A quarry company's own automation group needs a tracked, self-driving cargo carrier with a tipping body. Its fitters walk heavy spares to broken-down machines over mud and rubble where no truck can go. The loads are pump shafts, boxed rollers and instruments. Many are long, and some must not be scratched or shaken loose. Two people must be able to load a heavy piece from the ground, and small goods must be within reach from either side. The carrier drives marked routes closed to people on foot, in rain and dust, with an operator watching by radio.

The group builds 20 a year for its pits. It has a fabrication and machine shop with a paint line, and regular suppliers of castings, mouldings, extrusions, rubber goods, prints, gears, drives and electronics.

| Need | Target or limit |
|---|---|
| Payload | 150 kg |
| Own mass, for the site trailer | 300 kg at most |
| Long load, lying soft | 1,700 x 450 mm at least |
| Travelling size, for store doors and trailer | 2,700 long, 1,200 wide, 1,500 mm high at most |
| Low end of the load's bed while loading | 150 mm above ground at most |
| Lip for side loading | 1,000 mm above ground at most |
| Speed on the level | 2.5 km/h at least |
| Slope, loaded, climbing and turning | 15 degrees |
| Clearance under the hull | 120 mm at least |
| Mean ground pressure, loaded | 12 kPa at most |
| Supply and drive power | 48 V (site chargers), 2 kW in all |
| Driving on one charge, loaded, level soft ground | 2 h |
| Protection of electrics | IP54 |
| Cost to build | 30,000 euros at most |

---

**1. What the ground asks of the tracks**

I expect about 340 kg empty, so I size for 490 kg, or 4.8 kN. A bought 180 mm rubber track of 55 links at 72 mm pitch saves tooling. The drive sprocket sits high at the rear and a large idler sits low at the front. The track then lies on the ground from y = 300 to 1,589 mm: 4,810 / (2 x 180 x 1,289) = 10.4 kPa. Raising the idler too would end contact at the last road wheel, 900 mm ahead of the first, and give 15 kPa.

Long tracks resist turning. With friction of 0.7 and tracks 800 mm apart, each needs 4,810 x 0.7 x 1.289 / (4 x 0.8) = 1,356 N. At 126 mm pitch radius that is 171 N m.

**2. Two drives in a narrow hull**

Each side gets a 1 kW, 3,000 rpm motor on a 50:1 gearbox, rated at 143 N m and 286 N m peak. Eleven teeth at 60 rpm give 2.85 km/h. Climbing 15 degrees takes 78 N m a side against gravity and about 30 N m for 10% rolling drag; turning there takes about 270 N m in all. Turns therefore run above the rating and must be short.

In-line units would not fit: motor, brake and encoder alone take 230 of the 275 mm on each side. Right-angle gearboxes lay the motors lengthwise. The sprocket shaft has its own pair of 6207 bearings in a flanged housing, so track pull goes into the hull and not the gearbox.

**3. Wheels held at both ends**

Four nylon wheels a side ride on sprung arms with about 30 mm of travel. At three times its even share a wheel carries 1.8 kN, 122 mm outside the hull. That would put 220 N m into a 3 mm side sheet. A 3 mm steel side frame therefore ties the outer ends of the arm and roller pins. Jack screws tension the track at the idler.

**4. Where the body tips**

The load's bed must reach the ground. With the pivot at the tail edge, a 25 degree tip would need a run-out of about 1,690 mm. The bed's head runners would then be 272 mm from the tail rollers and take 3.5 kN. I put the pivot 362 mm ahead of the tail, so the tail sinks as the nose rises. A run-out of 1,325 mm then sets the foot wheels within 2 mm of level ground, and the runners take 0.7 kN.

One 10 kN screw actuator in the middle bay tips the body. Its shortest lever is 303 mm, with the body down. With its centre at mid-bed the payload needs 1.1 kN m, and the body, taken as 100 kg at 1 m, another 1.0 kN m. That is 6.9 kN. At 10 kN the 12 mm pins see up to about 390 MPa in bending, so they are quenched and tempered 42CrMo4.

**5. A bed that runs like a drawer**

A loose ramp would leave the fitters pushing 150 kg uphill. Instead the load is strapped to a canvas stretcher that the winch draws in. Run out, two thirds of an evenly spread load of 1.33 kN across the bed hang behind the tail rollers, and each side sees about 300 N m until the foot wheels touch. A 32 x 2 mm pole alone would reach 220 MPa. A 30 x 40 x 2 mm tube stitched under it brings this to about 50 MPa if both act together, or 100 MPa if the tube works alone.

Payload and bed need about 0.75 kN of rope pull, which is 21 N m on the 56 mm drum. A load pin in the floor sheave stops the winch at 1.3 kN. The stretcher runs out by its own weight.

**6. Steel below, aluminium above**

The hull is welded steel, because pins, brackets and bearings all load it. The body is aluminium: its 2 mm floor weighs 10 kg, against 29 kg in steel. The upper sides fold out on hinges for side loading, and the gate hangs level on two stays.

**7. Wet and dry bays**

The actuator needs a slot in its cover, so its bay is allowed to be wet and drains through the belly. Bulkheads with cable glands part it from the drive bay and the battery bay, whose covers have foam seals. The deck stays closed beside a 200 mm opening in the middle bay, to keep the hull stiff in twist.

At 2 kW and 80% efficiency the drives lose 500 W. A 100 m3/h filter fan gives about 15 K of rise at free flow, and more through the mats.

**8. Power, signals and cables**

- A 48 V, 50 Ah battery feeds the track driver through fuse, isolator and contactor. Converters supply 24 V and 12 V.
- The stop button cuts power to the contactor, spring brakes, actuator and winch. The computer stays on. This only button sits on the hull's rear plate, hard to reach with the bed run out; one on each side must be added.
- A head box at the body's front holds computer, navigation and radio, with two satellite antennas 594 mm apart above. A turning mast carries the driving camera.
- One plugged harness crosses near the tipping axis and runs forward in a conduit. The rear camera's lead has a second conduit.

**9. Making 20 a year**

- Sheet and plate parts: laser-cut, some folded, many welded. This needs no dies.
- Beams, rails and stretcher frame: sawn from stock sections.
- Shafts, pins, hubs, road wheels and rollers: turned. Swing arms: milled from plate.
- Camera mast and pedestal: printed in PA12, since a mould would not pay.
- Bought: tracks, gear motors, actuator, winch, battery, hinges, sensors.

**10. Assembly and service**

1. Weld and paint hull, side frames, body, boards and gate.
2. Fit gear motors, bearing housings, sprockets, arms, rollers and idlers; bolt on the side frames.
3. Back the idlers off 40 mm, lay on the tracks, tension them, and fit the side plates.
4. Fit electrics, actuator and battery; close the covers.
5. Build up the body, plug in its harness while it hangs over the deck, lower it on and pin it.

With a flat battery, a 24 V battery on the deck's link socket raises the body. With two ball lock pins drawn and the rope unhooked, the stretcher comes off.

**11. Check against the brief**

| Target | Verdict |
|---|---|
| Payload 150 kg | Not shown in full. Winch: met, 0.75 of 1.3 kN. Tipping: only with the load's centre within 1.7 m of the gate, a limit to be marked on the bed and tested. Drive: see slope. Bed: too weak for a load at its foot, see below |
| Mass 300 kg | Missed: about 340 kg. Question to the buyer: can the site trailer carry 345 kg, with 5 kg allowed for the prop, tail feet and stronger bed below? If not, 45 kg must come off: an aluminium hull, half as thick again, would save only about 32 of the steel one's 66 kg, so other parts must get lighter too, at more cost |
| Long load | Met: 1,948 mm from canvas end to winch, 508 mm between poles |
| Travelling size | Met: 2,413 x 1,006 x 1,349 mm, body down |
| Bed's low end | Met: about 146 mm over the foot bar; the canvas itself begins at 123 mm. The foot bar's posts are 130 mm long: with 160 mm the bar would lie 30 x cos 25 = 27 mm higher, at 173 mm, and miss the limit |
| Two people loading from the ground | Not shown: the run-out bed slopes 25 degrees, and dragging 150 kg up it takes 0.62 kN plus friction. A way to draw the load on has to be worked out |
| Side lip | Met: 886 mm over the hinge screws of the folded board |
| Speed | Met: 2.85 km/h |
| Slope | Within peak torque, but only by about 5% and on a guessed friction; to be tested, with the motors' heating. If it falls short, the gearboxes must change: up to 57:1 still gives 2.5 km/h |
| Clearance | Met under the hull: about 140 mm with the rear springs fully in; the side plates hang lower |
| Ground pressure | Met: 10.4 kPa |
| 48 V, 2 kW | Met as rated: 48 V battery, 2 x 143 N m x 6.28 rad/s = 1.8 kW. Peak torque at full speed would take twice that, so the driver's limits must hold the sum to 2 kW |
| 2 h | To be tested. 10% rolling drag at 0.79 m/s and 70% efficiency at part load is 540 W; with 120 W of electronics, 80% of 2.4 kWh lasts 2.9 h |
| IP54 | To be tested, once the winch and actuator, both in the wet, are specified with a protection class and the service socket with a cap |
| Cost | Not costed, so not shown; parts and hours must be priced before release. Stock tracks, laser-cut sheet and sawn sections serve it |

Weak spots:

- The actuator's screw alone holds the raised body. There is no prop, so nobody may work under it. A hinged steel prop between deck and body must be added to hold the empty body up for service; its section has to be worked out.
- Balance must be tested with a full load just before the foot wheels touch down. A load bunched at the foot can rock the carrier back and drop the bed on someone's feet. Two feet, folded up against the hull's rear plate while driving, must prevent this; their reach has to be worked out. The bed then holds such a load alone: with the load's centre 1.1 m behind the tail rollers, each side sees 1.33 x 1.1 / 2 = 0.73 kN m and not 0.3, so the tubes under the poles and the tail rollers must be made stronger.
- The side plates outside the tracks reach down to 35 mm above ground, and to less than 10 mm at the rear with the springs fully in. Rubble can scrape and bend them. Their lower edge must be cut higher; the lowest screws, at 238 mm, leave room for it.
- 200 N on the rim of a folded side board gives an estimated 90 to 120 MPa. It is a shelf for tools and not a step. Beside welds the sheet can yield from about 65 MPa, so the stress there has to be worked out and the board stiffened to suit.
- The head box hatch is wider than the gap between the rail stops, so a rail must come off first. The lid is the everyday way in.

**12. Nothing yet to catch the raised body or a tail-heavy load**

The model that follows was drawn without the prop, the tail feet, the stronger bed, the side stop buttons and a way to draw the load on. They hold up its release, and so do the costing and the trailer question, whose answer may change the hull.

design.py (build123d, millimetres) builds the pieces and their assembly, and ends with product, the parts list, where each made piece names the folder of its shop programs. Its other words: bodies: what moves as one, the first standing still; joins: how the copies of a body hold; joints: a tree, each at 0 in the pose drawn; flexible: thin and springy; stops: copies that meet at the end of a range; loops: pins that close a linkage; couples: gears, screws, belts and cables; rolls: how it runs on the floor; springs: their two ends; cables: drawn only; order: each copy with the way it comes from, and how far; show: about six seconds of the product at work; along: threaded on before the wire is fixed; carries: the load of its use; yearly: how many are made in a year; spec: the ratings, loads, sizes and flows of such a product; drives: what moves each axis; tools: tool points with their payload. Part 1 of 5:

FILE: design.py
"""Tracked autonomous carrier with a tipping body. x right, y forward, z up; in the body, u runs along the floor from the gate and w up from it."""
import math

from build123d import *


SIDES = (-1, 1)
CLEAR = {3: 3.4, 4: 4.5, 5: 5.5, 6: 6.6, 8: 9, 10: 11, 12: 13.5}  # clearance holes, ISO 273
UP = (Align.CENTER, Align.CENTER, Align.MIN)
DOWN = (Align.CENTER, Align.CENTER, Align.MAX)

# ---- Tracks: 180 x 72 x 55, steel-corded rubber with forged cross links
TRACK_X, TRACK_W, TRACK_LINKS = 400, 180, 55
CARCASS, TREAD, CORD = 16, 14, 8  # the cords lie CORD outside the inner face
TRACK_T = CARCASS + TREAD
TREAD_LUG = [(19, -22), (42, -22), (42, 2), (88, -22), (88, 0), (50, 22), (19, 22)]
WINDOW_W, WINDOW_L = 22, 38  # between the cross links, for the sprocket's teeth
HORN_X, HORN_W, HORN_L, HORN_H = 21, 12, 24, 20  # guide horns

# ---- Hull
HULL_X, HULL_REAR, HULL_FRONT, HULL_Z, DECK_Z, BOW = 278, 55, 1760, 178, 455, 120
SIDE_T, TUB_T, DECK_T, BULKHEAD_T, TUB_BEND = 3, 2, 3, 1.5, 4
HULL_IN, FLOOR_Z, DECK_TOP = HULL_X - SIDE_T, HULL_Z + TUB_T, DECK_Z + DECK_T
HULL_PROFILE = [(HULL_REAR, DECK_Z), (HULL_REAR, HULL_Z), (HULL_FRONT - BOW, HULL_Z), (HULL_FRONT, HULL_Z + BOW), (HULL_FRONT, DECK_Z)]
BULKHEAD_YS, GLAND_Z = (590, 1090), 415
WAYS = {"plus": (105, 9), "minus": (150, 9), "ram": (-59, 9), "48 V": (-104, 9), "24 V": (-149, 9), "12 V": (-194, 5)}  # x and diameter of each cable, in a gland of its own
GLANDS = {9: ("Cable gland", 20), 5: ("Small gland", 16)}  # for each cable's diameter, with the thread
HULL_BEAM, HULL_BEAM_T, HULL_BEAM_R, PIVOT_BEAM_Y = 40, 3, 6, 86  # one ahead of the actuator, one under the tipping pivots
BAYS = {"drive": (150, 585, 3), "ram": (595, 1085, 3), "battery": (1095, 1700, 4)}  # each cover: from y, to y, screws a side
COVER_X, COVER_T, COVER_LAP, COVER_EDGE, END_SCREWS = 274, 2, 25, 12, 4
RIVET_NUT_HOLE, RIVET_NUT_HEAD, GASKET_T, GASKET_FITTED, GASKET_W = 9, 13, 5, 3.5, 12  # covers tighten onto the rivet nuts' thick heads, which sets the foam's squeeze
RAM_BAY_OPENING = 200  # the deck stays closed beside it, so that the middle bay is the hull's torsion box
VENT_AT, HEAD_VENT_AT = (60, 415), (160, 2335)  # in the front bulkhead, and in the head box's floor
FAN_Z, OUTLET_Y, FILTER, FILTER_CUT = 310, 270, 150, 122  # air from the ram bay is blown over the driver and the motors, and leaves through the drive cover
FILTER_SCREWS = [(a * 68, b * 68) for a in SIDES for b in SIDES]
RAM_SLOT = (64, 632, 862)  # width, from y, to y
DRAINS = [(s * 200, 840) for s in SIDES]  # the ram bay is wet
STOP_AT, GAUGE_AT, ISOLATOR_AT, SERVICE_AT = (-140, 333), (0, 338), (111, 334), (225, 372)  # x, z on the rear plate
GAUGE, GAUGE_CUT, GAUGE_SCREW_X = (64, 30), (42, 24), 27
CHARGE_AT, HARNESS_AT, LINK_AT = (150, 380), (-20, 131), (-120, 131)  # sockets: for charging in the bow, for the harness and the actuator's link in the deck
PLUG_EXIT = (45, 38)  # where the harness leaves its angled plug
EDGE_SCREWS, EYE_AT = [(335 + 220 * k, 447) for k in range(7)], (262, 1738)  # fixing points along the top of each side, and a tow eye at each front corner
BUFFER_D, BUFFER_H, BUFFER_STUD = 30, 40, 20
REST_U, REST_BOSS, REST_H, REST_STUD, REST_SET = 1990, 30, 15, 40, 16  # the lowered body rests on two buffers, set by 12 either way once the actuator is shut
BONDED_SEALS = {6: (11, 6.7, 1), 8: (14, 8.7, 1), 10: (16, 10.7, 1.5)}  # under every screw that passes through the hull's sides or belly

# ---- Track drive
SPROCKET_Y, SPROCKET_Z, SPROCKET_R, SPROCKET_T, SPROCKET_TEETH = 145, 292, 118, 10, 11
TOOTH = [(110, -20), (117, -18), (136, -7), (136, 7), (117, 18), (110, 20)]
SPROCKET_PCD, SPROCKET_HOLES, SPROCKET_PILOT = 84, (82, 42), 58  # lightening holes: radius of their circle, diameter
DRIVE_BEARING = (35, 72, 17)  # 6207
HOUSING_X, HOUSING_PCD = HULL_X - 8, 122
HOUSING, HOUSING_BORE = [(89.95, 8), (150, 12), (90, 78)], [(71.98, 23), (64, 48), (71.98, 27)]  # diameter and length of each step
O_RING_D, O_RING_CORD, O_RING_GROOVE = 136, 3, (4, 2.3)  # outside the bolt circle
SHAFT_X, SHAFT = 154, [(29.96, 115), (42, 7), (35.01, 82), (34.96, 66)]
KEYS = [(8, 7, 4, 66), (10, 8, 5, 240)]  # DIN 6885: width, height, depth in the shaft, place along it
KEY_L, KEY_TOP, SHAFT_TAP = 50, 3.3, 24
SLEEVE, SLEEVE_BORE = [(42, 48)], [(35.2, 48)]
HUB_X, HUB, HUB_BORE = 358, [(45, 2), (50, 20), (104, 15), (SPROCKET_PILOT, 30)], [(35, 67)]
HUB_CAP, LOCK_WASHER = (55, 6), (19.5, 13, 2.5)
GEARBOX, GEARBOX_W, GEAR_RATIO, OUTPUT_PROUD = 130, 120, 50, 2
MOTOR_AT, MOTOR_L, MOTOR_W, BRAKE_L, ENCODER_L = 85, 160, 110, 45, 25

# ---- Running gear
WHEEL_R, WHEEL_YS = 70, [300 + 300 * k for k in range(4)]
WHEEL_Z = TRACK_T + WHEEL_R
WHEEL, WHEEL_BORE, WHEEL_GROOVE = [(2 * WHEEL_R, 110)], [(46.91, 17), (41, 76), (46.91, 17)], (60, 70)  # groove: width, diameter; the bearings are also trapped between shoulders and circlip
WHEEL_BEARING = (20, 47, 14)  # 6204
ARM_Y, ARM_Z, ARM_X, ARM_T, ARM_SWING = 110, 105, 306, 30, 14.4  # the pivot lies ARM_Y ahead of the wheel and ARM_Z above it
SEAT_Y, SEAT_Z, SEAT_HOLE = -95, -5, (12, 15)
ARM = [(-132, SEAT_Z), (-132, -127), (-100, -127), (22, -10), (22, 22), (-15, 22), (-60, SEAT_Z)]
ARM_CORNER, ARM_HOLE = 15, (-85, -54, 50)
DROOP_PIN, DROOP_HOLE, DROOP_Y = [(10.01, 50)], 9.98, -117  # a pin in each arm lands on a tab on the hull's side, and takes the spring's preload
DROOP_TAB = (20, 20, 4, 25)  # angle: both legs, wall, length
WHEEL_AXLE, WHEEL_CLIP = [(20.06, 30), (27, 12), (19.99, 108)], 146.05  # the axle stands still, so the inner rings slide on
WHEEL_SLEEVE, WHEEL_SLEEVE_BORE = [(26, WHEEL_BORE[1][1])], [(20.2, WHEEL_BORE[1][1])]
SEAT_PEG, SEAT_FLANGE, SEAT_GUIDE, SEAT_TIP = (12.03, 12), (48, 4), (32, 14), (16, 36)  # diameter and length; the tip's from the flange. The spring keeps the peg home
SPRING_D, SPRING_WIRE, SPRING_L, SPRING_FREE, SPRING_COILS = 46, 6, 100, 118, 7
SPRING_X = ARM_X + ARM_T / 2
PIN_Z = WHEEL_Z + ARM_Z
DROOP_Z = HULL_Z + DROOP_PIN[0][0] / 2 - PIN_Z
BRACKET_Z, BRACKET = PIN_Z + SEAT_Z + SEAT_FLANGE[1] + SPRING_L, (60, 30, 5, 70)  # channel: width, height, wall, length
BUSH = (20, 23, 11.5, 30, 1.5)  # bore, outside, length, flange, wall
FRAME_X, FRAME_T = 462, 3
RIB_T, WEB_T, RIB_X, RIB_TOP, DRIVE_RIB_Y = 4, 3, 304, 440, 224  # ribs stand on the hull's sides, inside the tracks
FRAME_BRACKET_YS, BOSS, BOSS_L, BOSS_TAP, BRACE_L = (470, 1350), 20, 30, 19, 68  # two brackets a side carry the side frame
BOSS_X, BOSS_Z = FRAME_X - BOSS_L, HULL_Z + BOSS / 2
FRAME_PIN, PIN_CLIP, PIN_TAP = [(32, 26.4), (19.96, 157.6)], 59.6, 20
ROLLER_R, ROLLER_YS = 40, (540, 1140)
ROLLER_Z = SPROCKET_Z + SPROCKET_R - ROLLER_R
ROLLER_X, ROLLER, ROLLER_BORE, ROLLER_GROOVE = 305, [(36, 45), (2 * ROLLER_R, 100), (36, 11.2)], [(20.5, 156.2)], (60, 36)  # of acetal, which does not swell in the wet
PIN_SPOTS = [(y + ARM_Y, PIN_Z) for y in WHEEL_YS] + [(y, ROLLER_Z) for y in ROLLER_YS]
IDLER_Y, IDLER_R, TAKE_UP, STRETCH = 1589, 190, 40, 15  # it backs off by TAKE_UP to fit a track, and follows a worn one by STRETCH
IDLER_Z = TRACK_T + IDLER_R
IDLER_BEARING = (25, 52, 15)  # 6205
IDLER_HUB, IDLER_BORE = [(70, 60)], [(51.98, 15), (46, 30), (51.98, 15)]
RIM_W, RIM_T, DISC_T, DISC_HOLES = 26, 4, 4, (115, 96)
IDLER_AXLE_X, IDLER_AXLE, IDLER_NECK = 279.5, [(32, 90.5), (24.99, 90), (20, 12)], (20, 6.2, 8.6)  # neck: diameter, from, width. The head behind it is captive in the hull's T-slot
IDLER_SLEEVE, IDLER_COLLAR = [[(IDLER_AXLE[0][0], length)] for length in (IDLER_BORE[1][1], FRAME_X - TRACK_X - IDLER_HUB[0][1] / 2)]
IDLER_SLEEVE_BORE, AXLE_WASHER, AXLE_BOLT_HEAD = 25.1, (37, 13, 3), 7.5  # one bolt clamps inner rings, sleeve, collar and side frame
SLOT_W, HEAD_SLOT_W, GUIDE, GUIDE_T = 20.4, 33, (1495, 1625, 60), 8  # guide plate: from y, to y, height
JACK_LUG, JACK_OFF, JACK_LUG_L, JACK_LUG_Y, JACK_L, JACK_PITCH = (35, 25), 22, 16, GUIDE[0], 100, 1.75  # JACK_OFF leaves room for a spanner's jaws
FRAME = [(135, 392), (135, 345), (280, 218), (400, 172), (1630, 172), (1630, 258), (1385, 392)]
FRAME_WINDOWS = [[(205, 345), (320, 255), (400, 235), (400, 345)], *[[(y, 345), (y, 222), (y + 370, 222), (y + 370, 345)] for y in (440, 920)], [(1330, 345), (1330, 240), (1395, 240), (1395, 270), (1490, 270), (1370, 345)]]
SPANNER_WINDOW = (50, 56)  # beside the outer jack's head and lock nut

# ---- Side plates
PLATE_X, PLATE_T = 493, 2
PLATE = [(40, 398), (15, 365), (15, 240), (345, 35), (1700, 35), (1795, 150), (1795, 280), (1660, 398)]
PLATE_SCREWS = [(170 + 297 * k, 366) for k in range(5)] + [(300 + 565 * k, 238) for k in range(3)]
SPACER, SPACER_TAP = [(16, PLATE_X - FRAME_X - FRAME_T)], 16

# ---- Body
BODY_X, BODY_L, BODY_H, BAY_L, SHEET_T, FLOOR_T, SHEET_BEND = 390, 2380, 495, 2180, 2.5, 2, 3
WALL_HOLES = [(149, 67), (189, 67)]
BODY_IN = BODY_X - SHEET_T
TUBE, TUBE_T, EXTRUDED_R = 30, 2, 1
SILL_GAP, SILL_ACCESS, PLUG_T, PLUG_GRIP = 100, 16, 3, 0.08
TILT, TILT_MAX = 16, 25
BEAM_X, BEAM_W, BEAM_H, BEAM_T, LIFT_T = 225, 40, 60, 3, 4
BEAM_FROM, BEAM_TO = TUBE - SHEET_T, BODY_L - 5
SHEAVE_U, SHEAVE_W, SHEAVE_D, SHEAVE_FOOT, ROPE_D = 2128, 27.5, 44, 22, 4  # it leads the rope under the stretcher
SHEAVE, SHEAVE_BORE, SHEAVE_GROOVE = [(24, 10), (50, 12), (24, 10)], [(12.2, 32)], (4.5, SHEAVE_D - ROPE_D)
TAIL_U = 120  # the stretcher's fixed rollers stand over an outrigger here
CROSS_US, OUTRIGGER_US, HARNESS_X, HARNESS_HOLE = (470, 1350, 1800, SHEAVE_U), (TAIL_U, 470, 922, 1350, 1800, BAY_L), 100, 20
CONDUIT_U, CONDUIT_D, CONDUIT_T, CONDUIT_L = 440, 19.9, 1.5, 1390  # one for the harness, one for the rear camera's lead
PIVOT_Y, PIVOT_Z, PIVOT_U, PIVOT_W = 102, 528, 362, -FLOOR_T - BEAM_H / 2
PIVOT_HOLE, PIVOT_SLEEVE, PIVOT_SLEEVE_BORE = 40, [(39.9, 50)], [(BUSH[1], 50)]
EAR_T, EAR_R, EAR_FOOT, EAR_GAP = 8, 24, 42, 55
TIP_PIN, TIP_CLIP = [(30, 5), (19.96, 76)], 76.6
RAM_Y, RAM_Z, RAM_U, RAM_W = 978, 230, 922, -84  # the actuator's two pins
RAM_SHUT, RAM_STROKE, RAM_HOLE, RAM_EYE, RAM_ROD, RAM_TUBE = 400, 200, 12.2, 32, 30, 50
RAM_MOTOR, RAM_OFFSET, RAM_CAN, RAM_GEAR = 60, 60, 115, 55
RAM_FORK, RAM_LUG_T, RAM_LUG_R, RAM_BEAM_Y = 33, 8, 17, 1026
RAM_PIN, RAM_CLIP = [(20, 4), (11.96, 53)], 53.8

# ---- Side boards, gate and their fittings
SEAM_W, SEAM_GAP, BOARD_L, BOARD_T, POST_FOOT = 308, 3, 1975, 3, 330
HINGE_L, HINGE_W, HINGE_T, HINGE_K, HINGE_HOLES = 56, 66, 3, 10, (19, 15)  # holes: from the pin, along it
BOARD_HINGE_US, GATE_HINGE_XS, GATE_HINGE_W = [75 + 365 * k for k in range(6)], (-343, -114, 114, 343), 2
RIB_US, RIB_FOOT, RIB = [295 + 745 * k for k in range(3)], 342, (30, 15, 95)
HANDLE_US, HANDLE_FOOT = [206 + 735 * k for k in range(3)], 200
HANDLE_W, HANDLE_H, HANDLE_OFF, HANDLE_D, HANDLE_BEND, HANDLE_TAP = 112, 94, 30, 10, 15, 9
HANDLE_PLATE = (140, 18, 6)  # inside the wall
BLOCK, BLOCK_SCREWS, BLOCK_TAP, BLOCK_REBATE = (70, 95, 20), (-25, 25), 15, (8, 6)  # the rebate clears the board's lower edge
LEDGE_H, LEDGE_OFF = 12, 50  # the folded board lies on a ledge that reaches over the handle
BLOCK_W = SEAM_W + HINGE_K / 2 - BLOCK[1] / 2
GATE_X, GATE_H = 389, 491
LATCH_W, LATCH_U, LATCH_OFF, LATCH_DRAW, LATCH_PARK, LATCH_HOLES = 358, 2000, 18, 10, 90, (6.9, 10.4, 11.5)  # drawn and given a quarter turn, a bolt stays back
LATCH_BRACKET, LATCH_LUG, LATCH_LUG_Z, LATCH_HOLE_Y = (50, 30, 3, 30), (40, 30, 4, 80), 57, 25  # height, reach, wall, length
LATCH_BOLT, LATCH_BOLT_Z, LATCH_CLIP_Z, LATCH_BEVEL = [(6, 9), (10, 60.5)], -10, 46, 40  # the lug runs up the bevel, so gate and boards slam shut
LATCH_FLATS, LATCH_NECK = 6.5, (6.4, 19, 4)  # the flats keep the bevel facing out until the neck lies in the bracket's slot
LATCH_RELIEF, LATCH_GROOVE = (4.6, 7, 2), (8, LATCH_CLIP_Z - LATCH_BOLT_Z - 0.05, 1.1)  # thread relief and DIN 6799 groove: diameter, from, width
LATCH_SPRING = (14, 1.2, 43, 55, 8)  # outside, wire, fitted, free, coils
STAY_X, STAY_T, STAY_W, STAY_EYE, STAY_POST, GATE_OPEN = 372, 3, 22, (16, 245), (125, 255), 90
STAY_HOLE, STAY_LUG_T, STAY_LUG_L, STAY_PAD = 8.3, 6, 400, (40, 12)  # the lug is also the gate's rib

# ---- Rails, stretcher and winch
RAIL_W, RAIL, RAIL_FROM = 165, (50, 35, 4), 45  # the channel behind the rows of screws
RAIL_US, RAIL_ROW = [62 + 158 * k for k in range(14)], 13
RAIL_SCREWS = [(u, RAIL_W - RAIL_ROW) for u in RAIL_US] + [(RAIL_US[k], RAIL_W + RAIL_ROW) for k in (0, 3, 4, 5, 8, 9, 10, 13)]
RAIL_L = RAIL_US[0] + RAIL_US[-1] - 2 * RAIL_FROM
RAIL_TO = RAIL_FROM + RAIL_L
POLE_X, POLE_W, POLE_D, POLE_T, POLE_FROM, POLE_TO = 270, 230, 32, 2, 60, 2160
CANVAS_T, CANVAS_X, CANVAS_W, CANVAS_WRAP, CANVAS_FROM, CANVAS_TO = 1, 200, 205, 150, 130, 2110
STRAP_US, STRAP_W, STRAP_T, BUCKLE, BUCKLE_AT = [664 + 600 * k for k in range(3)], 50, 1.5, (36, 56, 9), 48  # the buckle's place is up the canvas's slope
RUN_OUT = 1325  # fully tipped, this sets the foot wheels on the ground
KEEL, KEEL_L, KEEL_IN = (30, 40), 2040, POLE_X - POLE_D / 2  # a tube under each pole, which runs on a fixed roller
KEEL_OUT, KEEL_W = KEEL_IN + KEEL[0], POLE_W - POLE_D / 2 - KEEL[1]
FOOT_U, KNEE_U, TOW_U, HEAD_U = [82 + 667 * k for k in range(4)]  # the frames between the keels
BAR, BAR_HIGH, BAR_WIDE, BAR_TAP, BAR_TOP, LEG_H = 20, 40, 30, 16, 130, 120  # the bars lie 30 under the loaded canvas
BAR_L, TOW_W = 2 * (KEEL_IN - BAR), BAR_TOP - BAR / 2
FOOT_POST_W, FOOT_POST_H, FOOT_WHEEL_W, FOOT_WHEEL = 160, 130, 180, [(80, 24.8)]  # the posts carry the foot bar and two wheels
RUNNER, ROLLER_HOLE, RUNNER_X, RUNNER_BLOCK_H = [(48, 4), (40, 15.8)], 10.2, 345, 50  # one at each side of the head, with 3 of side play in its rail
RUNNER_W = RAIL_W - RAIL[0] / 2 + RAIL[2] + RUNNER[1][0] / 2
RUNNER_ARM_W = RUNNER_W - BAR + RUNNER_BLOCK_H  # high enough to pass over the fixed roller
TAIL_ROLLER, SIDE_PLAY = [(62, 5), (50, 19.8)], 3
TAIL_X, TAIL_W = KEEL_OUT + SIDE_PLAY + TAIL_ROLLER[0][1], KEEL_W - TAIL_ROLLER[1][0] / 2
RAIL_STOP_X, RAIL_STOP_T = 305, 8  # drawn home, the stretcher lies against a buffer at the end of each rail
CATCH, CATCH_X, CATCH_HOLE = (8, 58), 360.5, 8.1  # a pin through each rail ends the run-out; with both drawn, the stretcher comes off
CATCH_U = HEAD_U - RUN_OUT - (RUNNER[1][0] + CATCH[0]) / 2
SENSOR_X, SENSOR_W, SENSOR, SENSOR_TAB = 330, 150, (12, 50), (72, 30, 4)  # two switches on the right rail see the runner's block at each end of its way
SENSOR_GLAND_XS, SENSOR_GLAND_W = (-100, 290, SENSOR_X), 45  # in the head wall, for the load pin and both switches
WINCH_W, WINCH_OFF, DRUM_D, WINCH_BOLTS = 428, 58, 56, [(x, w) for x in (-52, 52) for w in (-28, 28)]
FAIRLEAD_W, FAIRLEAD, FAIRLEAD_SLOT, FAIRLEAD_SCREW_X, FAIRLEAD_R = 328, (100, 50, 35), (44, 16, 30), 36, 5  # slot: length, width, from the wall
BACKING, BACKING_W = (160, 180, 8), 390
KNOB_PIN, KNOB_PIN_Z = (3, 30), 62  # it locks the free-spool knob in gear, so that the winch's brake always holds the rope
WINCH_LEAD_AT, WINCH_LEAD_WAY = (-311, 421), 3.5

# ---- Head box and sensors
HEAD_H, HEAD_FLANGE, LID_T = BODY_H - 2.5, 32, 3
LID_TOP = HEAD_H + GASKET_FITTED + LID_T
LID_SCREWS = [(x, u) for x in (-360, -120, 120, 360) for u in (BAY_L + 19, BODY_L - 19)]
HATCH, HATCH_W, HATCH_CUT, HATCH_CUT_W = (750, 245), 182.5, (640, 160), 173
HATCH_SCREWS = [(173 * k, w) for k in range(-2, 3) for w in (75, 260 if abs(k) == 2 else 275)]
ANTENNA_U, GNSS_X, WHIP_X, STUB_AT, BAY_CAMERA_AT = 2285, 297, 157, (-140, 2320), (0, 2224)
MAST_U, PEDESTAL, PEDESTAL_TOP, PEDESTAL_H, PRINT_T = 2300, (160, 110, 48), 84, 90, 3
PEDESTAL_SCREWS = [(x, y) for x in (-70, 70) for y in (-45, 45)]
PAN_FACE, PAN_PCD, PAN_BEARING, PAN_RANGE = 70, 28, (25, 37, 7), (-20, 300)  # from astern, round by the right and ahead to beyond the left
PAN_POST, PAN_POST_AT, PAN_CABLE_R, PAN_STOP_H = (19.5, 29.5, 24), 90, 25.5, 10  # the stop, through which the camera's cable rises: radii and angle
PAN_LUG = (22, 32, 360 - PAN_POST[2] - PAN_RANGE[1] + PAN_RANGE[0])
PAN_LUG_AT, PAN_INDEX, PAN_MAGNET = PAN_POST_AT + (PAN_POST[2] + PAN_LUG[2]) / 2 - PAN_RANGE[0], (6, 20), (4, 2)  # a Hall switch sees a magnet in the mast's lug
PAN_COLUMN, PAN_SHELF_T, PAN_COIL, PAN_EXIT_R = 22, 6, 540, 20  # the cable lies in a loose coil round the column
PAN_GEAR, PAN_CAN, PAN_ENCODER, PAN_BOND = 39.5, 57, 14, 0.3  # the bearing is bonded into its printed seats, with this play
RAIN_LIP, RAIN_GAP = (65, 62, 3), 0.7  # outside, inside, height
MAST, MAST_H, CAMERA, CAMERA_Z = 70, 149, (64, 58, 58), 118
REAR_CAMERA_U, REAR_CAMERA_D, REAR_CAMERA_H, REAR_CAMERA_SCREWS = 72, 96, 62, [(-28, 0), (28, 0)]
HEAD_GLAND_U, CAMERA_GLAND_X = 2300, 55

# ---- Electrics. Each unit: x, y (or u) of its middle, its size, and the screws in its base
TRAY_X, TRAY_FOOT, TRAY_H, TRAY_T, TRAY_BEND = 125, 26, 28, 2.5, 3
TRAY_TOP = FLOOR_Z + TRAY_H
TRAYS = {"drive": (215, 545), "converter": (1390, 1625)}
UNITS = {
    "Motor driver": (-52, 320, (130, 190, 50), 4), "Contactor": (-65, 490, (80, 60, 66), 2), "Branch fuses": (20, 490, (36, 90, 32), 2), "Main fuse": (95, 1445, (36, 90, 32), 2),
    "Ram relay": (85, 490, (56, 70, 40), 2), "Distributor": (68, 420, (90, 36, 32), 2), "Converter 24 V": (-25, 1455, (170, 110, 55), 4), "Converter 12 V": (-60, 1572, (80, 74, 32), 2),
    "Computer": (-70, 2280, (180, 130, 60), 4), "Navigation unit": (-318, 2240, (110, 70, 35), 2), "Radio": (-318, 2330, (110, 70, 30), 2),
    "Winch relay": (335, 2255, (56, 70, 40), 2), "Winch driver": (240, 2260, (100, 80, 30), 4), "Receiver": (315, 2335, (45, 28, 16), 2)}
ON_TRAY = {"drive": ["Motor driver", "Contactor", "Branch fuses", "Ram relay", "Distributor"], "converter": ["Main fuse", "Converter 24 V", "Converter 12 V"]}
IN_HEAD = ["Computer", "Navigation unit", "Radio", "Winch relay", "Winch driver", "Receiver"]
PCB_AT, PCB, PCB_INSET, STANDOFF_L = (68, 305), (100, 170, 1.6), 5, 12
PCB_HOLES = [(a * (PCB[0] / 2 - PCB_INSET), b * (PCB[1] / 2 - PCB_INSET)) for a in SIDES for b in (-1, 0, 1)]
PLUGS = {"24 V": (-25, 76), "stop": (25, 76), "left brake": (43, 60), "right brake": (43, 40), "contactor": (43, 20), "ram": (43, -20), "fan": (43, -38), "harness": (43, -56), "driver": (-25, -77), "service": (25, -77)}
BATTERY_Y, BATTERY, PAD_T = 1255, (440, 230, 175), 5
BATTERY_SCREWS = [(a * 190, b * 85) for a in SIDES for b in SIDES]


# ======== Geometry that several pieces share

def polar(r, degrees, about=(0, 0)):
    return about[0] + r * math.cos(math.radians(degrees)), about[1] + r * math.sin(math.radians(degrees))


def circle_of(count, diameter, start=0):
    return [polar(diameter / 2, start + 360 * k / count) for k in range(count)]


def length_of(steps):
    return sum(length for _, length in steps)


def stepped(steps, edge=0.5, inside=False):
    """The outline (diameter, z) of a stepped shaft or bore from z = 0, with a lead-in on each edge that stands out and a short taper between two fits."""
    way, z, points = (-1 if inside else 1), 0, []
    for k, (d, length) in enumerate(steps):
        before = k == 0 or way * (d - steps[k - 1][0]) > 4 * edge and not inside
        after = k == len(steps) - 1 or way * (d - steps[k + 1][0]) > 4 * edge and not inside
        points += [(d - way * 2 * edge, z), (d, z + edge)] if before else [(d, z)]
        z += length
        points += [(d, z - edge), (d - way * 2 * edge, z)] if after else [(d, z - edge * (abs(d - steps[k + 1][0]) < 0.2))]
    return points


def half_section(outside, inside=None):
    """The face that is revolved about z, from outlines (diameter, z)."""
    inside = inside or [(0, outside[0][1]), (0, outside[-1][1])]
    points = list(dict.fromkeys((d / 2, 0, z) for d, z in [*outside, *inside[::-1]]))
    return Face(Wire.make_polygon(points))


def turns_of(corners):
    """The heading of each leg of a folded sheet, and the turn at each corner, in degrees."""
    headings = [math.degrees(math.atan2(b[1] - a[1], b[0] - a[0])) for a, b in zip(corners, corners[1:])]
    return headings, [(b - a + 180) % 360 - 180 for a, b in zip(headings, headings[1:])]


def folded(corners, t, radii):
    """The section in XZ of a folded sheet. corners: its underside; the metal lies to their left; radii: inside each bend."""
    headings, turns = turns_of(corners)
    skins = []
    for rise in (0, t):
        spot, edges = polar(rise, headings[0] + 90, corners[0]), []
        for corner, heading, turn, r in zip(corners[1:], headings, turns, radii):
            way = math.copysign(1, turn)
            under = r + t if turn > 0 else r
            centre = polar(way * under, heading + 90, polar(-under * math.tan(math.radians(abs(turn) / 2)), heading, corner))
            arc = [polar(under - way * rise, heading - way * 90 + turn * f, centre) for f in (0, 0.5, 1)]
            edges += [Edge.make_line(spot, arc[0]), Edge.make_three_point_arc(*arc)]
            spot = arc[2]
        skins.append([*edges, Edge.make_line(spot, polar(rise, headings[-1] + 90, corners[-1]))])
    ends = [Edge.make_line(corners[k], polar(t, headings[k] + 90, corners[k])) for k in (0, -1)]
    return Plane.XZ * Face(Wire([*skins[0], *skins[1], *ends]))


TRACK_WHEELS = [((SPROCKET_Y, SPROCKET_Z), SPROCKET_R), ((WHEEL_YS[0], WHEEL_Z), WHEEL_R), ((IDLER_Y, IDLER_Z), IDLER_R)]
TRACK_RUNS = [math.degrees(math.atan2(b[1] - a[1], b[0] - a[0]) - math.acos((ra - rb) / math.dist(a, b))) for (a, ra), (b, rb) in zip(TRACK_WHEELS, TRACK_WHEELS[1:] + TRACK_WHEELS[:1])]


def track_legs(rise):
    """The loop at a height over the track's inner face. For each wheel: centre, radius, first angle, wrap, and the run to the next."""
    legs = []
    for k, (centre, r) in enumerate(TRACK_WHEELS):
        onward, r_onward = TRACK_WHEELS[(k + 1) % 3]
        legs.append((centre, r + rise, TRACK_RUNS[k - 1], (TRACK_RUNS[k] - TRACK_RUNS[k - 1]) % 360, math.dist(polar(r, TRACK_RUNS[k], centre), polar(r_onward, TRACK_RUNS[k], onward))))
    return legs


def track_band(low, high):
    loops = []
    for rise in (high, low):
        edges = []
        for centre, r, start, wrap, run in track_legs(rise):
            arc = [polar(r, start + wrap * f, centre) for f in (0, 0.5, 1)]
            edges += [Edge.make_three_point_arc(*arc), Edge.make_line(arc[2], polar(run, start + wrap + 90, arc[2]))]
        loops.append(Wire(edges))
    return Plane.YZ * Face(loops[0], loops[1:])


TRACK_PITCH = sum(r * math.radians(wrap) + run for _, r, _, wrap, run in track_legs(CORD)) / TRACK_LINKS


def on_track(link):
    """The place of a link on the cords: x across the track, z out of the loop."""
    s = link * TRACK_PITCH
    for centre, r, start, wrap, run in track_legs(CORD):
        arc = r * math.radians(wrap)
        if s <= arc + run:
            angle = start + math.degrees(min(s, arc) / r)
            return Plane((0, *polar(max(s - arc, 0), angle + 90, polar(r, angle, centre))), x_dir=(1, 0, 0), z_dir=(0, *polar(1, angle))).location
        s -= arc + run


def cover_screws(bay):
    start, end, count = BAYS[bay]
    rows, x = [start + COVER_EDGE + k * (end - start - 2 * COVER_EDGE) / (count - 1) for k in range(count)], COVER_X - COVER_EDGE
    ends = [(2 * x * k / (END_SCREWS - 1) - x, y) for k in range(1, END_SCREWS - 1) for y in (rows[0], rows[-1])]
    return [(s * x, y) for s in SIDES for y in rows] + ends * (bay != "ram")


def ways_through(bulkhead):
    """x of each gland, with its name and thread. The actuator's lead passes the rear bulkhead only."""
    return [(x, *GLANDS[d]) for name, (x, d) in WAYS.items() if name != "ram" or bulkhead == "rear"]


def base_holes(unit):
    _, _, (length, width, _), count = UNITS[unit]
    return [(a * (length / 2 - 8), b * (width / 2 - 8)) for a in SIDES for b in SIDES if count == 4 or a == b]


def unit_screws(units):
    return [(UNITS[unit][0] + x, UNITS[unit][1] + y) for unit in units for x, y in base_holes(unit)]


def tray_screws(tray):
    return [(s * (TRAY_X + TRAY_FOOT - 9), y) for s in SIDES for y in (TRAYS[tray][0] + 25, TRAYS[tray][1] - 25)]


def ram_top(tilt):
    """y and z of the actuator's upper pin."""
    return polar(RAM_W - PIVOT_W, tilt + 90, polar(RAM_U - PIVOT_U, tilt, (PIVOT_Y, PIVOT_Z)))


def ram_length(tilt):
    return math.dist(ram_top(tilt), (RAM_Y, RAM_Z))


def ram_angle(tilt):
    return math.degrees(math.atan2(ram_top(tilt)[1] - RAM_Z, ram_top(tilt)[0] - RAM_Y))


GATE_AXIS = (-SHEET_T - HINGE_K / 2, GATE_HINGE_W)
STAY_L = math.dist(STAY_POST, polar(STAY_EYE[1] - GATE_AXIS[1], GATE_OPEN + 90, polar(STAY_EYE[0] - GATE_AXIS[0], GATE_OPEN, GATE_AXIS)))
TRAY_PROFILE = [(-TRAY_X - TRAY_FOOT, 0), (-TRAY_X, 0), (-TRAY_X, TRAY_H - TRAY_T), (TRAY_X, TRAY_H - TRAY_T), (TRAY_X, 0), (TRAY_X + TRAY_FOOT, 0)]
LATCH_PROFILE = [(s * LATCH_BRACKET[0] / 2, z) for s, z in ((-1, LATCH_BRACKET[1]), (-1, 0), (1, 0), (1, LATCH_BRACKET[1]))]
HEAD_PROFILE = [(HEAD_FLANGE, HEAD_H), (0, HEAD_H), (0, 0)]
CANVAS_REACH = math.dist((CANVAS_X, CANVAS_W), (POLE_X, POLE_W))
CANVAS_SLOPE = math.degrees(math.atan2(POLE_W - CANVAS_W, POLE_X - CANVAS_X) + math.asin(POLE_D / 2 / CANVAS_REACH))
CANVAS_PEAK = polar(POLE_D / 2 / math.cos(math.radians(CANVAS_WRAP / 2)), CANVAS_SLOPE + 90 - CANVAS_WRAP / 2, (POLE_X, POLE_W))
CANVAS_HALF = [(CANVAS_X, CANVAS_W), CANVAS_PEAK, polar(POLE_D / 2 * math.tan(math.radians(CANVAS_WRAP / 2)) + 4, CANVAS_SLOPE - CANVAS_WRAP, CANVAS_PEAK)]
CANVAS_PROFILE, CANVAS_RADII = [(-x, w) for x, w in CANVAS_HALF[::-1]] + CANVAS_HALF, (POLE_D / 2, 40, 40, POLE_D / 2)
CIRCLIPS = {12: (11.5, 1, 1.1, 1.8, 3.3, 1.7, 3.3), 20: (19, 1.2, 1.3, 2.6, 4, 2, 3.6)}  # DIN 471: groove, thickness, groove width, back, lug, eye, gap


def holes(spots, d):
    """Holes in the sketch that is being drawn."""
    with Locations(*spots):
        Circle(d / 2, mode=Mode.SUBTRACT)


def clip_groove(d, z):
    """A DIN 471 groove from z upward, in the shaft that is being built."""
    revolve(half_section([(d + 1, z), (d + 1, z + CIRCLIPS[d][2])], [(CIRCLIPS[d][0], z), (CIRCLIPS[d][0], z + CIRCLIPS[d][2])]), Axis.Z, mode=Mode.SUBTRACT)


def tapped(origin, into, d, depth):
    """A blind tapped hole in the piece that is being built: the thread at its major diameter, then the tap drill's run-out and point."""
    pitch = {4: 0.7, 5: 0.8, 6: 1, 8: 1.25, 10: 1.5, 12: 1.75}[d]
    core, deep = round(d - pitch + 0.01, 1), depth + 3 * pitch
    section = half_section([(d, 0), (d, depth), (core, depth), (core, deep), (0, deep + 0.3 * core)])
    revolve(Plane(origin, z_dir=into) * section, Axis(origin, into), mode=Mode.SUBTRACT)


def hinge_holes(along, across):
    return [(a + s * HINGE_HOLES[1], across) for a in along for s in SIDES]


# ======== Hull

def make_hull_tub():
    """Rear plate, belly and bow in one folded sheet; its x is the robot's y."""
    with BuildPart() as tub:
        extrude(folded(HULL_PROFILE, TUB_T, [TUB_BEND] * 3), HULL_IN, both=True)
        with BuildSketch(Plane((HULL_REAR, 0, 0), x_dir=(0, -1, 0), z_dir=(-1, 0, 0))):
            for spot, d in ((STOP_AT, 16.2), (SERVICE_AT, 16.2), (ISOLATOR_AT, 22.4), *[((GAUGE_AT[0] + s * GAUGE_SCREW_X, GAUGE_AT[1]), CLEAR[4]) for s in SIDES]):
                with Locations(spot):
                    Circle(d / 2)
            with Locations(GAUGE_AT):
                RectangleRounded(GAUGE_CUT[0] + 0.6, GAUGE_CUT[1] + 0.6, 1.5)
        extrude(amount=-TUB_T, mode=Mode.SUBTRACT)
        with BuildSketch(Plane((HULL_FRONT, 0, 0), x_dir=(0, -1, 0), z_dir=(-1, 0, 0))):
            with Locations(CHARGE_AT):
                Circle(25.2 / 2)
        extrude(amount=TUB_T, mode=Mode.SUBTRACT)
        with BuildSketch(Plane.XY.offset(HULL_Z)):
            for spots, d in ((tray_screws("drive") + tray_screws("converter"), CLEAR[6]), ([(x, BATTERY_Y + y) for x, y in BATTERY_SCREWS], CLEAR[8]), (DRAINS, 12)):
                with Locations(*[(y, -x) for x, y in spots]):
                    Circle(d / 2)
        extrude(amount=TUB_T, mode=Mode.SUBTRACT)
    return tub.part


def make_hull_side():
    with BuildPart() as side:
        with BuildSketch() as plan:
            Polygon(*HULL_PROFILE, align=None)
            fillet(plan.vertices().filter_by(lambda v: v.Y < DECK_Z - 1), TUB_BEND + TUB_T)
            holes([(SPROCKET_Y, SPROCKET_Z)], 90.5)
            holes([(SPROCKET_Y + y, SPROCKET_Z + z) for y, z in circle_of(4, HOUSING_PCD, 45)] + PIN_SPOTS, CLEAR[10])
            holes(EDGE_SCREWS, RIVET_NUT_HOLE)
        extrude(amount=SIDE_T)
    return side.part


def make_deck():
    with BuildPart() as deck:
        with BuildSketch():
            with Locations((0, (HULL_REAR + HULL_FRONT) / 2)):
                Rectangle(2 * HULL_X, HULL_FRONT - HULL_REAR)
            for bay, (start, end, _) in BAYS.items():
                with Locations((0, (start + end) / 2)):
                    RectangleRounded(RAM_BAY_OPENING if bay == "ram" else 2 * (COVER_X - COVER_LAP), end - start - 2 * COVER_LAP, 40 if bay == "ram" else 10, mode=Mode.SUBTRACT)
                holes(cover_screws(bay), RIVET_NUT_HOLE)
            holes([HARNESS_AT, LINK_AT], 25.2)
            holes([(s * EYE_AT[0], EYE_AT[1]) for s in SIDES], CLEAR[10])
        extrude(amount=DECK_T)
    return deck.part


def filter_cut(spot):
    """The opening and the screw holes for a filter, in the sketch that is being drawn."""
    with Locations(spot):
        RectangleRounded(FILTER_CUT, FILTER_CUT, 3, mode=Mode.SUBTRACT)
        holes(FILTER_SCREWS, CLEAR[4])


def bulkhead(which):
    with BuildPart() as plate:
        with BuildSketch():
            with Locations((0, (FLOOR_Z + DECK_Z) / 2)):
                Rectangle(2 * HULL_IN, DECK_Z - FLOOR_Z)
            for x, _, d in ways_through(which):
                holes([(x, GLAND_Z)], d + 0.2)
            if which == "rear":
                filter_cut((0, FAN_Z))
            else:
                holes([VENT_AT], 12.2)
        extrude(amount=BULKHEAD_T)
    return plate.part


def make_fan_bulkhead():
    return bulkhead("rear")


def make_bulkhead():
    return bulkhead("front")


def cover(bay):
    start, end, _ = BAYS[bay]
    with BuildPart() as plate:
        with BuildSketch():
            with Locations((0, (start + end) / 2)):
                RectangleRounded(2 * COVER_X, end - start, 8)
            holes(cover_screws(bay), CLEAR[6])
            if bay == "ram":
                with Locations((0, (RAM_SLOT[1] + RAM_SLOT[2]) / 2)):
                    RectangleRounded(RAM_SLOT[0], RAM_SLOT[2] - RAM_SLOT[1], 8, mode=Mode.SUBTRACT)
            if bay == "drive":
                filter_cut((0, OUTLET_Y))
        extrude(amount=COVER_T)
    return plate.part


def gasket(outside, outside_y, inside, inside_y, screws):
    with BuildPart() as seal:
        with BuildSketch():
            with Locations((0, outside_y)):
                RectangleRounded(*outside, 8)
            with Locations((0, inside_y)):
                RectangleRounded(*inside, 10, mode=Mode.SUBTRACT)
            holes(screws, RIVET_NUT_HEAD + 0.5)
        extrude(amount=GASKET_T)
    return seal.part


def cover_gasket(bay):
    """A narrow band along the line of the screws, so that it can't bow the cover."""
    start, end, _ = BAYS[bay]
    width, length = 2 * (COVER_X - COVER_EDGE), end - start - 2 * COVER_EDGE
    with BuildPart() as seal:
        with BuildSketch():
            with Locations((0, (start + end) / 2)):
                Rectangle(width + GASKET_W, length + GASKET_W)
                Rectangle(width - GASKET_W, length - GASKET_W, mode=Mode.SUBTRACT)
            with Locations(*cover_screws(bay)):
                RectangleRounded(2 * COVER_EDGE, 2 * COVER_EDGE, 8)
            holes(cover_screws(bay), RIVET_NUT_HEAD + 0.5)
        extrude(amount=GASKET_T)
    return seal.part


def make_drive_cover():
    return cover("drive")


def make_ram_cover():
    return cover("ram")


def make_battery_cover():
    return cover("battery")


def make_drive_gasket():
    return cover_gasket("drive")


def make_battery_gasket():
    return cover_gasket("battery")


def lug(radius, foot, bore, t):
    """A plate with a round eye at the origin, whose flanks run as tangents to the two ends of its foot."""
    flanks = [polar(radius, math.degrees(math.atan2(y, x) + way * math.acos(radius / math.hypot(x, y)))) for (x, y), way in ((foot[-1], 1), (foot[0], -1))]
    angles = [math.degrees(math.atan2(y, x)) for x, y in flanks]
    with BuildPart() as plate:
        with BuildSketch():
            with BuildLine():
                Polyline(flanks[1], *foot, flanks[0])
                ThreePointArc(flanks[0], polar(radius, angles[0] + (angles[1] - angles[0]) % 360 / 2), flanks[1])
            make_face()
            holes([(0, 0)], bore)
        extrude(amount=t)
    return plate.part


def make_pivot_ear():
    return lug(EAR_R, [(-EAR_FOOT, DECK_TOP - PIVOT_Z), (EAR_FOOT, DECK_TOP - PIVOT_Z)], BUSH[0], EAR_T)


def make_ram_foot():
    beam_y, floor = RAM_BEAM_Y - RAM_Y, FLOOR_Z - RAM_Z
    return lug(RAM_LUG_R, [(-35, floor), (beam_y, floor), (beam_y, floor + HULL_BEAM - HULL_BEAM_R)], RAM_HOLE, RAM_LUG_T)


def box_tube(width, height, wall, length, corner=EXTRUDED_R):
    with BuildPart() as tube:
        with BuildSketch():
            RectangleRounded(width, height, corner)
            if corner > wall:
                RectangleRounded(width - 2 * wall, height - 2 * wall, corner - wall, mode=Mode.SUBTRACT)
            else:
                Rectangle(width - 2 * wall, height - 2 * wall, mode=Mode.SUBTRACT)
        extrude(amount=length)
    return tube.part


def channel(width, height, wall, length):
    """Its back lies on y = 0, and it opens toward +y."""
    with BuildPart() as bar:
        with BuildSketch():
            Rectangle(width, height, align=(Align.CENTER, Align.MIN))
            with Locations((0, wall)):
                Rectangle(width - 2 * wall, height, align=(Align.CENTER, Align.MIN), mode=Mode.SUBTRACT)
        extrude(amount=length)
    return bar.part


def drilled(origin, into, d, depth):
    with Locations(Plane(origin, z_dir=into)):
        Cylinder(d / 2, depth, align=UP, mode=Mode.SUBTRACT)


def make_hull_beam():
    return box_tube(HULL_BEAM, HULL_BEAM, HULL_BEAM_T, 2 * HULL_IN, HULL_BEAM_R)


def make_spring_bracket():
    with BuildPart() as bracket:
        add(channel(*BRACKET))
        drilled((0, 0, SPRING_X - HULL_X), (0, 1, 0), CLEAR[8], BRACKET[2])
    return bracket.part


def web(outline, t):
    with BuildPart() as plate:
        with BuildSketch():
            Polygon(*outline, align=None)
        extrude(amount=t)
    return plate.part


RIB_HEAD = [(RIB_X, RIB_TOP - 60), (HULL_X + 10, RIB_TOP), (HULL_X, RIB_TOP)]


def make_drive_rib():
    return web([(HULL_X, HULL_Z), (HULL_X + 10, HULL_Z), (RIB_X, HULL_Z + 60), *RIB_HEAD], RIB_T)


def make_spring_rib():
    return web([(HULL_X, BRACKET_Z + BRACKET[2]), (RIB_X, BRACKET_Z + BRACKET[2]), *RIB_HEAD[1:]], WEB_T)


def make_frame_bracket():
    return web([(HULL_X, HULL_Z), (BOSS_X, HULL_Z), (BOSS_X, HULL_Z + BOSS), (RIB_X, 320), *RIB_HEAD], RIB_T)


def make_frame_brace():
    """It lies level with the belly, and takes the track's pull out of the side frame."""
    return web([(HULL_X, 0), (BOSS_X, 0), (BOSS_X, (BOSS - RIB_T) / 2), (HULL_X, BRACE_L)], WEB_T)


def make_frame_boss():
    with BuildPart() as boss:
        Box(BOSS, BOSS, BOSS_L, align=UP)
        tapped((0, 0, BOSS_L), (0, 0, -1), 10, BOSS_TAP)
    return boss.part


def angle_bar(width, height, wall, length):
    with BuildPart() as angle:
        with BuildSketch():
            Polygon((0, 0), (width, 0), (width, wall), (wall, wall), (wall, height), (0, height), align=None)
        extrude(amount=length)
    return angle.part


def make_droop_tab():
    return angle_bar(*DROOP_TAB)


def idler_slot(width, reach):
    """From where the idler is backed off to reach ahead of its place, in the sketch that is being drawn."""
    with Locations((IDLER_Y + (reach - TAKE_UP) / 2, IDLER_Z)):
        SlotCenterToCenter(TAKE_UP + reach, width, mode=Mode.SUBTRACT)


def idler_fork(slot):
    with BuildPart() as fork:
        with BuildSketch() as plan:
            with Locations(((GUIDE[0] + GUIDE[1]) / 2, IDLER_Z)):
                Rectangle(GUIDE[1] - GUIDE[0], GUIDE[2])
            idler_slot(slot, GUIDE[1] - IDLER_Y + slot)
            fillet(plan.vertices().group_by(Axis.X)[0] + plan.vertices().group_by(Axis.X)[-1], 4)
        extrude(amount=GUIDE_T)
    return fork.part


def make_idler_guide():
    return idler_fork(SLOT_W)


def make_guide_spacer():
    """Between the hull and the inner guide, it leaves the room for the axle's head."""
    return idler_fork(HEAD_SLOT_W)


def make_jack_lug():
    """The screw runs along z; the face at x = -JACK_OFF is welded on."""
    with BuildPart() as block:
        with Locations((JACK_LUG[0] / 2 - JACK_OFF, 0)):
            Box(*JACK_LUG, JACK_LUG_L, align=UP)
        Hole(12 / 2)
    return block.part


def tray(name):
    start, end = TRAYS[name]
    with BuildPart() as plate:
        extrude(folded(TRAY_PROFILE, TRAY_T, [TRAY_BEND] * 4).moved(Pos(0, start, 0)), end - start, dir=(0, 1, 0))
        with Locations(*unit_screws(ON_TRAY[name])):
            Hole(CLEAR[4] / 2)
        with Locations(*tray_screws(name)):
            Hole(8.7 / 2)  # M6 clinch nuts
        if name == "drive":
            with Locations(*[(PCB_AT[0] + x, PCB_AT[1] + y) for x, y in PCB_HOLES]):
                Hole(4.2 / 2)  # M3 clinch standoffs
    return plate.part


def make_drive_tray():
    return tray("drive")


def make_converter_tray():
    return tray("converter")


def make_battery_pad():
    with BuildPart() as pad:
        with BuildSketch():
            RectangleRounded(*BATTERY[:2], 8)
            holes(BATTERY_SCREWS, CLEAR[8])
        extrude(amount=PAD_T)
    return pad.part


def make_control_board():
    with BuildPart() as board:
        with BuildSketch():
            Rectangle(*PCB[:2])
            holes(PCB_HOLES, 3.2)
        extrude(amount=PCB[2])
    return board.part


# ======== Track drive

def turned(outside, inside=None, edge=0.5):
    with BuildPart() as piece:
        revolve(half_section(stepped(outside, edge), inside and stepped(inside, edge, inside=True)), Axis.Z)
    return piece.part


def make_bearing_housing():
    with BuildPart() as housing:
        add(turned(HOUSING, HOUSING_BORE))
        with Locations(*circle_of(4, HOUSING_PCD, 45)):
            Hole(CLEAR[10] / 2)
        with BuildSketch(Plane.XY.offset(HOUSING[0][1])):  # O-ring groove
            Circle((O_RING_D + O_RING_CORD + O_RING_GROOVE[0]) / 2)
            Circle((O_RING_D + O_RING_CORD - O_RING_GROOVE[0]) / 2, mode=Mode.SUBTRACT)
        extrude(amount=O_RING_GROOVE[1], mode=Mode.SUBTRACT)
    return housing.part


KEY_FLOORS = [round(d) / 2 - depth for (d, _), (_, _, depth, _) in zip((SHAFT[0], SHAFT[-1]), KEYS)]


def make_drive_shaft():
    with BuildPart() as shaft:
        add(turned(SHAFT, edge=1))
        for (width, height, _, z), floor in zip(KEYS, KEY_FLOORS):
            with BuildSketch(Plane((floor, 0, z), x_dir=(0, 0, 1), z_dir=(1, 0, 0))):
                SlotOverall(KEY_L, width)
            extrude(amount=height, mode=Mode.SUBTRACT)
        tapped((0, 0, 0), (0, 0, 1), 12, SHAFT_TAP)
        tapped((0, 0, length_of(SHAFT)), (0, 0, -1), 12, SHAFT_TAP)
    return shaft.part


def make_bearing_sleeve():
    return turned(SLEEVE, SLEEVE_BORE)


def make_sprocket_hub():
    with BuildPart() as hub:
        add(turned(HUB, HUB_BORE))
        with Locations(*circle_of(6, SPROCKET_PCD)):
            Hole(10 / 2)
        Box(HUB_BORE[0][0] / 2 + KEY_TOP, KEYS[1][0], length_of(HUB), align=(Align.MIN, Align.CENTER, Align.MIN), mode=Mode.SUBTRACT)
    return hub.part


def make_hub_cap():
    with BuildPart() as cap:
        Cylinder(HUB_CAP[0] / 2, HUB_CAP[1], align=UP)
        Hole(CLEAR[12] / 2)
    return cap.part


def make_sprocket():
    with BuildPart() as sprocket:
        with BuildSketch() as plan:
            Circle(SPROCKET_R)
            with PolarLocations(0, SPROCKET_TEETH):
                Polygon(*TOOTH, align=None)
            fillet(plan.vertices().filter_by(lambda v: math.hypot(v.X, v.Y) > SPROCKET_R + 10), 4)
            holes([(0, 0)], SPROCKET_PILOT + 0.3)
            holes(circle_of(6, SPROCKET_PCD), CLEAR[10])
            holes(circle_of(9, 2 * SPROCKET_HOLES[0]), SPROCKET_HOLES[1])
        extrude(amount=SPROCKET_T)
    return sprocket.part


# ======== Running gear

def make_frame_pin():
    with BuildPart() as pin:
        add(turned(FRAME_PIN))
        clip_groove(20, PIN_CLIP)
        tapped((0, 0, 0), (0, 0, 1), 10, PIN_TAP)
        tapped((0, 0, length_of(FRAME_PIN)), (0, 0, -1), 10, PIN_TAP)
    return pin.part

def make_swing_arm():
    with BuildPart() as arm:
        with BuildSketch() as plan:
            Polygon(*ARM, align=None)
            fillet(plan.vertices(), ARM_CORNER)
            holes([(0, 0)], BUSH[1])
            holes([(-ARM_Y, -ARM_Z)], WHEEL_BEARING[0])
            holes([(DROOP_Y, DROOP_Z)], DROOP_HOLE)
            holes([ARM_HOLE[:2]], ARM_HOLE[2])
        extrude(amount=ARM_T)
        chamfer(arm.edges().filter_by(GeomType.CIRCLE).filter_by(lambda e: e.is_closed and e.radius < 12), 0.5)
        drilled((SEAT_Y, SEAT_Z, ARM_T / 2), (0, -1, 0), *SEAT_HOLE)
    return arm.part


def make_wheel_axle():
    with BuildPart() as axle:
        add(turned(WHEEL_AXLE))
        clip_groove(20, WHEEL_CLIP)
    return axle.part


def make_wheel_sleeve():
    return turned(WHEEL_SLEEVE, WHEEL_SLEEVE_BORE)


SEAT = [(SEAT_PEG[0] - 1, 0), (SEAT_PEG[0], 0.5), SEAT_PEG, (SEAT_FLANGE[0], SEAT_PEG[1]), (SEAT_FLANGE[0], SEAT_PEG[1] + SEAT_FLANGE[1]),
        *[(d, SEAT_PEG[1] + SEAT_FLANGE[1] + z) for d, z in ((SEAT_GUIDE[0], 0), SEAT_GUIDE, SEAT_TIP)]]


def make_spring_seat():
    with BuildPart() as seat:
        revolve(half_section(SEAT), Axis.Z)
    return seat.part


def ring(outside, inside, length):
    with BuildPart() as tube:
        Cylinder(outside / 2, length, align=UP)
        Hole(inside / 2)
    return tube.part


def make_wheel_spring():
    return ring(SPRING_D, SPRING_D - 2 * SPRING_WIRE, SPRING_L)


def grooved(outside, inside, middle, groove):
    """A wheel with a groove, for the track's guide horns or the rope."""
    with BuildPart() as wheel:
        add(turned(outside, inside, 1))
        with Locations((0, 0, middle - groove[0] / 2)):
            add(ring(2 * WHEEL_R + 2, groove[1], groove[0]), mode=Mode.SUBTRACT)
    return wheel.part


def make_road_wheel():
    return grooved(WHEEL, WHEEL_BORE, length_of(WHEEL) / 2, WHEEL_GROOVE)


def make_top_roller():
    return grooved(ROLLER, ROLLER_BORE, TRACK_X - ROLLER_X, ROLLER_GROOVE)


def make_idler_hub():
    return turned(IDLER_HUB, IDLER_BORE)


def make_idler_disc():
    with BuildPart() as disc:
        with BuildSketch():
            Circle(IDLER_R - RIM_T - 0.1)
            holes([(0, 0)], IDLER_HUB[0][0] + 0.2)
            holes(circle_of(6, 2 * DISC_HOLES[0]), DISC_HOLES[1])
        extrude(amount=DISC_T)
    return disc.part


def make_idler_rim():
    return ring(2 * IDLER_R, 2 * (IDLER_R - RIM_T), RIM_W)


def make_idler_axle():
    with BuildPart() as axle:
        add(turned(IDLER_AXLE))
        with Locations((0, 0, IDLER_NECK[1])):
            add(ring(2 * IDLER_AXLE[0][0], *IDLER_NECK[::2]), mode=Mode.SUBTRACT)
        tapped((0, 0, length_of(IDLER_AXLE)), (0, 0, -1), 12, SHAFT_TAP)
    return axle.part


def make_idler_sleeve():
    return turned(IDLER_SLEEVE, [(IDLER_SLEEVE_BORE, length_of(IDLER_SLEEVE))])


def make_idler_collar():
    return turned(IDLER_COLLAR, [(IDLER_SLEEVE_BORE, length_of(IDLER_COLLAR))])


def make_side_frame():
    with BuildPart() as frame:
        with BuildSketch() as plan:
            Polygon(*FRAME, align=None)
            for window in FRAME_WINDOWS:
                Polygon(*window, align=None, mode=Mode.SUBTRACT)
            with Locations((JACK_LUG_Y, IDLER_Z)):
                Rectangle(*SPANNER_WINDOW, align=(Align.MAX, Align.CENTER), mode=Mode.SUBTRACT)
            fillet(plan.vertices(), 8)
            holes(PIN_SPOTS + [(y, BOSS_Z) for y in FRAME_BRACKET_YS], CLEAR[10])
            idler_slot(SLOT_W, STRETCH)
        extrude(amount=FRAME_T)
    return frame.part


def make_plate_spacer():
    with BuildPart() as spacer:
        add(turned(SPACER))
        tapped((0, 0, length_of(SPACER)), (0, 0, -1), 8, SPACER_TAP)
    return spacer.part


def make_side_plate():
    with BuildPart() as plate:
        with BuildSketch() as plan:
            Polygon(*PLATE, align=None)
            fillet(plan.vertices(), 20)
            holes(PLATE_SCREWS, CLEAR[8])
        extrude(amount=PLATE_T)
    return plate.part


# ======== Body

def make_floor():
    with BuildPart() as floor:
        with BuildSketch():
            Rectangle(2 * BODY_X, BODY_L, align=(Align.CENTER, Align.MIN))
            holes(unit_screws(IN_HEAD) + [(x, REAR_CAMERA_U + u) for x, u in REAR_CAMERA_SCREWS], CLEAR[4])
            holes([(HARNESS_X, HEAD_GLAND_U)], 25.2)
            holes([(CAMERA_GLAND_X, HEAD_GLAND_U)], 16.2)
            holes([HEAD_VENT_AT], 12.2)
        extrude(amount=FLOOR_T)
    return floor.part


HANDLE_SCREWS = [(u + s * HANDLE_W / 2, HANDLE_FOOT) for u in HANDLE_US for s in SIDES]
REST_SCREWS = [(u, BLOCK_W + w) for u in HANDLE_US for w in BLOCK_SCREWS]


def make_wall():
    top, step = SEAM_W - SEAM_GAP / 2, BOARD_L + SEAM_GAP
    with BuildPart() as wall:
        with BuildSketch():
            Polygon((0, 0), (BODY_L, 0), (BODY_L, HEAD_H), (step, HEAD_H), (step, top), (0, top), align=None)
            holes(RAIL_SCREWS + hinge_holes(BOARD_HINGE_US, SEAM_W - HINGE_HOLES[0]) + HANDLE_SCREWS + WALL_HOLES, CLEAR[6])
            holes(REST_SCREWS, CLEAR[5])
        extrude(amount=SHEET_T)
    return wall.part


def make_beam():
    with BuildPart() as beam:
        add(box_tube(BEAM_W, BEAM_H, BEAM_T, BEAM_TO - BEAM_FROM))
        drilled((-BEAM_W / 2, 0, PIVOT_U - BEAM_FROM), (1, 0, 0), PIVOT_HOLE, BEAM_W)
    return beam.part


CROSS_L, OUTRIGGER_L, SILL_L = 2 * BEAM_X - BEAM_W, BODY_X - 15 - BEAM_X - BEAM_W / 2, BODY_X - PLUG_T - SILL_GAP / 2


def make_cross_member():
    with BuildPart() as member:
        add(box_tube(TUBE, TUBE, TUBE_T, CROSS_L))
        for s in SIDES:
            drilled((-TUBE / 2, 0, CROSS_L / 2 + s * HARNESS_X), (1, 0, 0), HARNESS_HOLE, TUBE)
    return member.part


def make_lift_member():
    with BuildPart() as member:
        add(box_tube(BEAM_H, BEAM_H, LIFT_T, CROSS_L))
        for s in SIDES:
            drilled((-BEAM_H / 2, (BEAM_H - TUBE) / 2, CROSS_L / 2 + s * HARNESS_X), (1, 0, 0), HARNESS_HOLE, BEAM_H)
    return member.part


def make_conduit():
    return ring(CONDUIT_D, CONDUIT_D - 2 * CONDUIT_T, CONDUIT_L)


def make_outrigger():
    return box_tube(TUBE, TUBE, TUBE_T, OUTRIGGER_L)


SILL_HOLES = [x - SILL_GAP / 2 for x, _ in hinge_holes(GATE_HINGE_XS[2:], 0)]


def make_sill():
    with BuildPart() as sill:
        add(box_tube(TUBE, TUBE, TUBE_T, SILL_L))
        for z in SILL_HOLES:
            drilled((-TUBE / 2, 0, z), (1, 0, 0), CLEAR[6], TUBE_T)
            drilled((TUBE / 2, 0, z), (-1, 0, 0), SILL_ACCESS, TUBE_T)  # the nut goes in here, and clamps the rear wall only
    return sill.part


def make_pivot_sleeve():
    return turned(PIVOT_SLEEVE, PIVOT_SLEEVE_BORE)


def make_lift_lug():
    top = -FLOOR_T - BEAM_H - RAM_W
    return lug(RAM_LUG_R, [(RAM_LUG_R + 3, top), (-BEAM_H / 2 + 3, top)], RAM_HOLE, RAM_LUG_T)
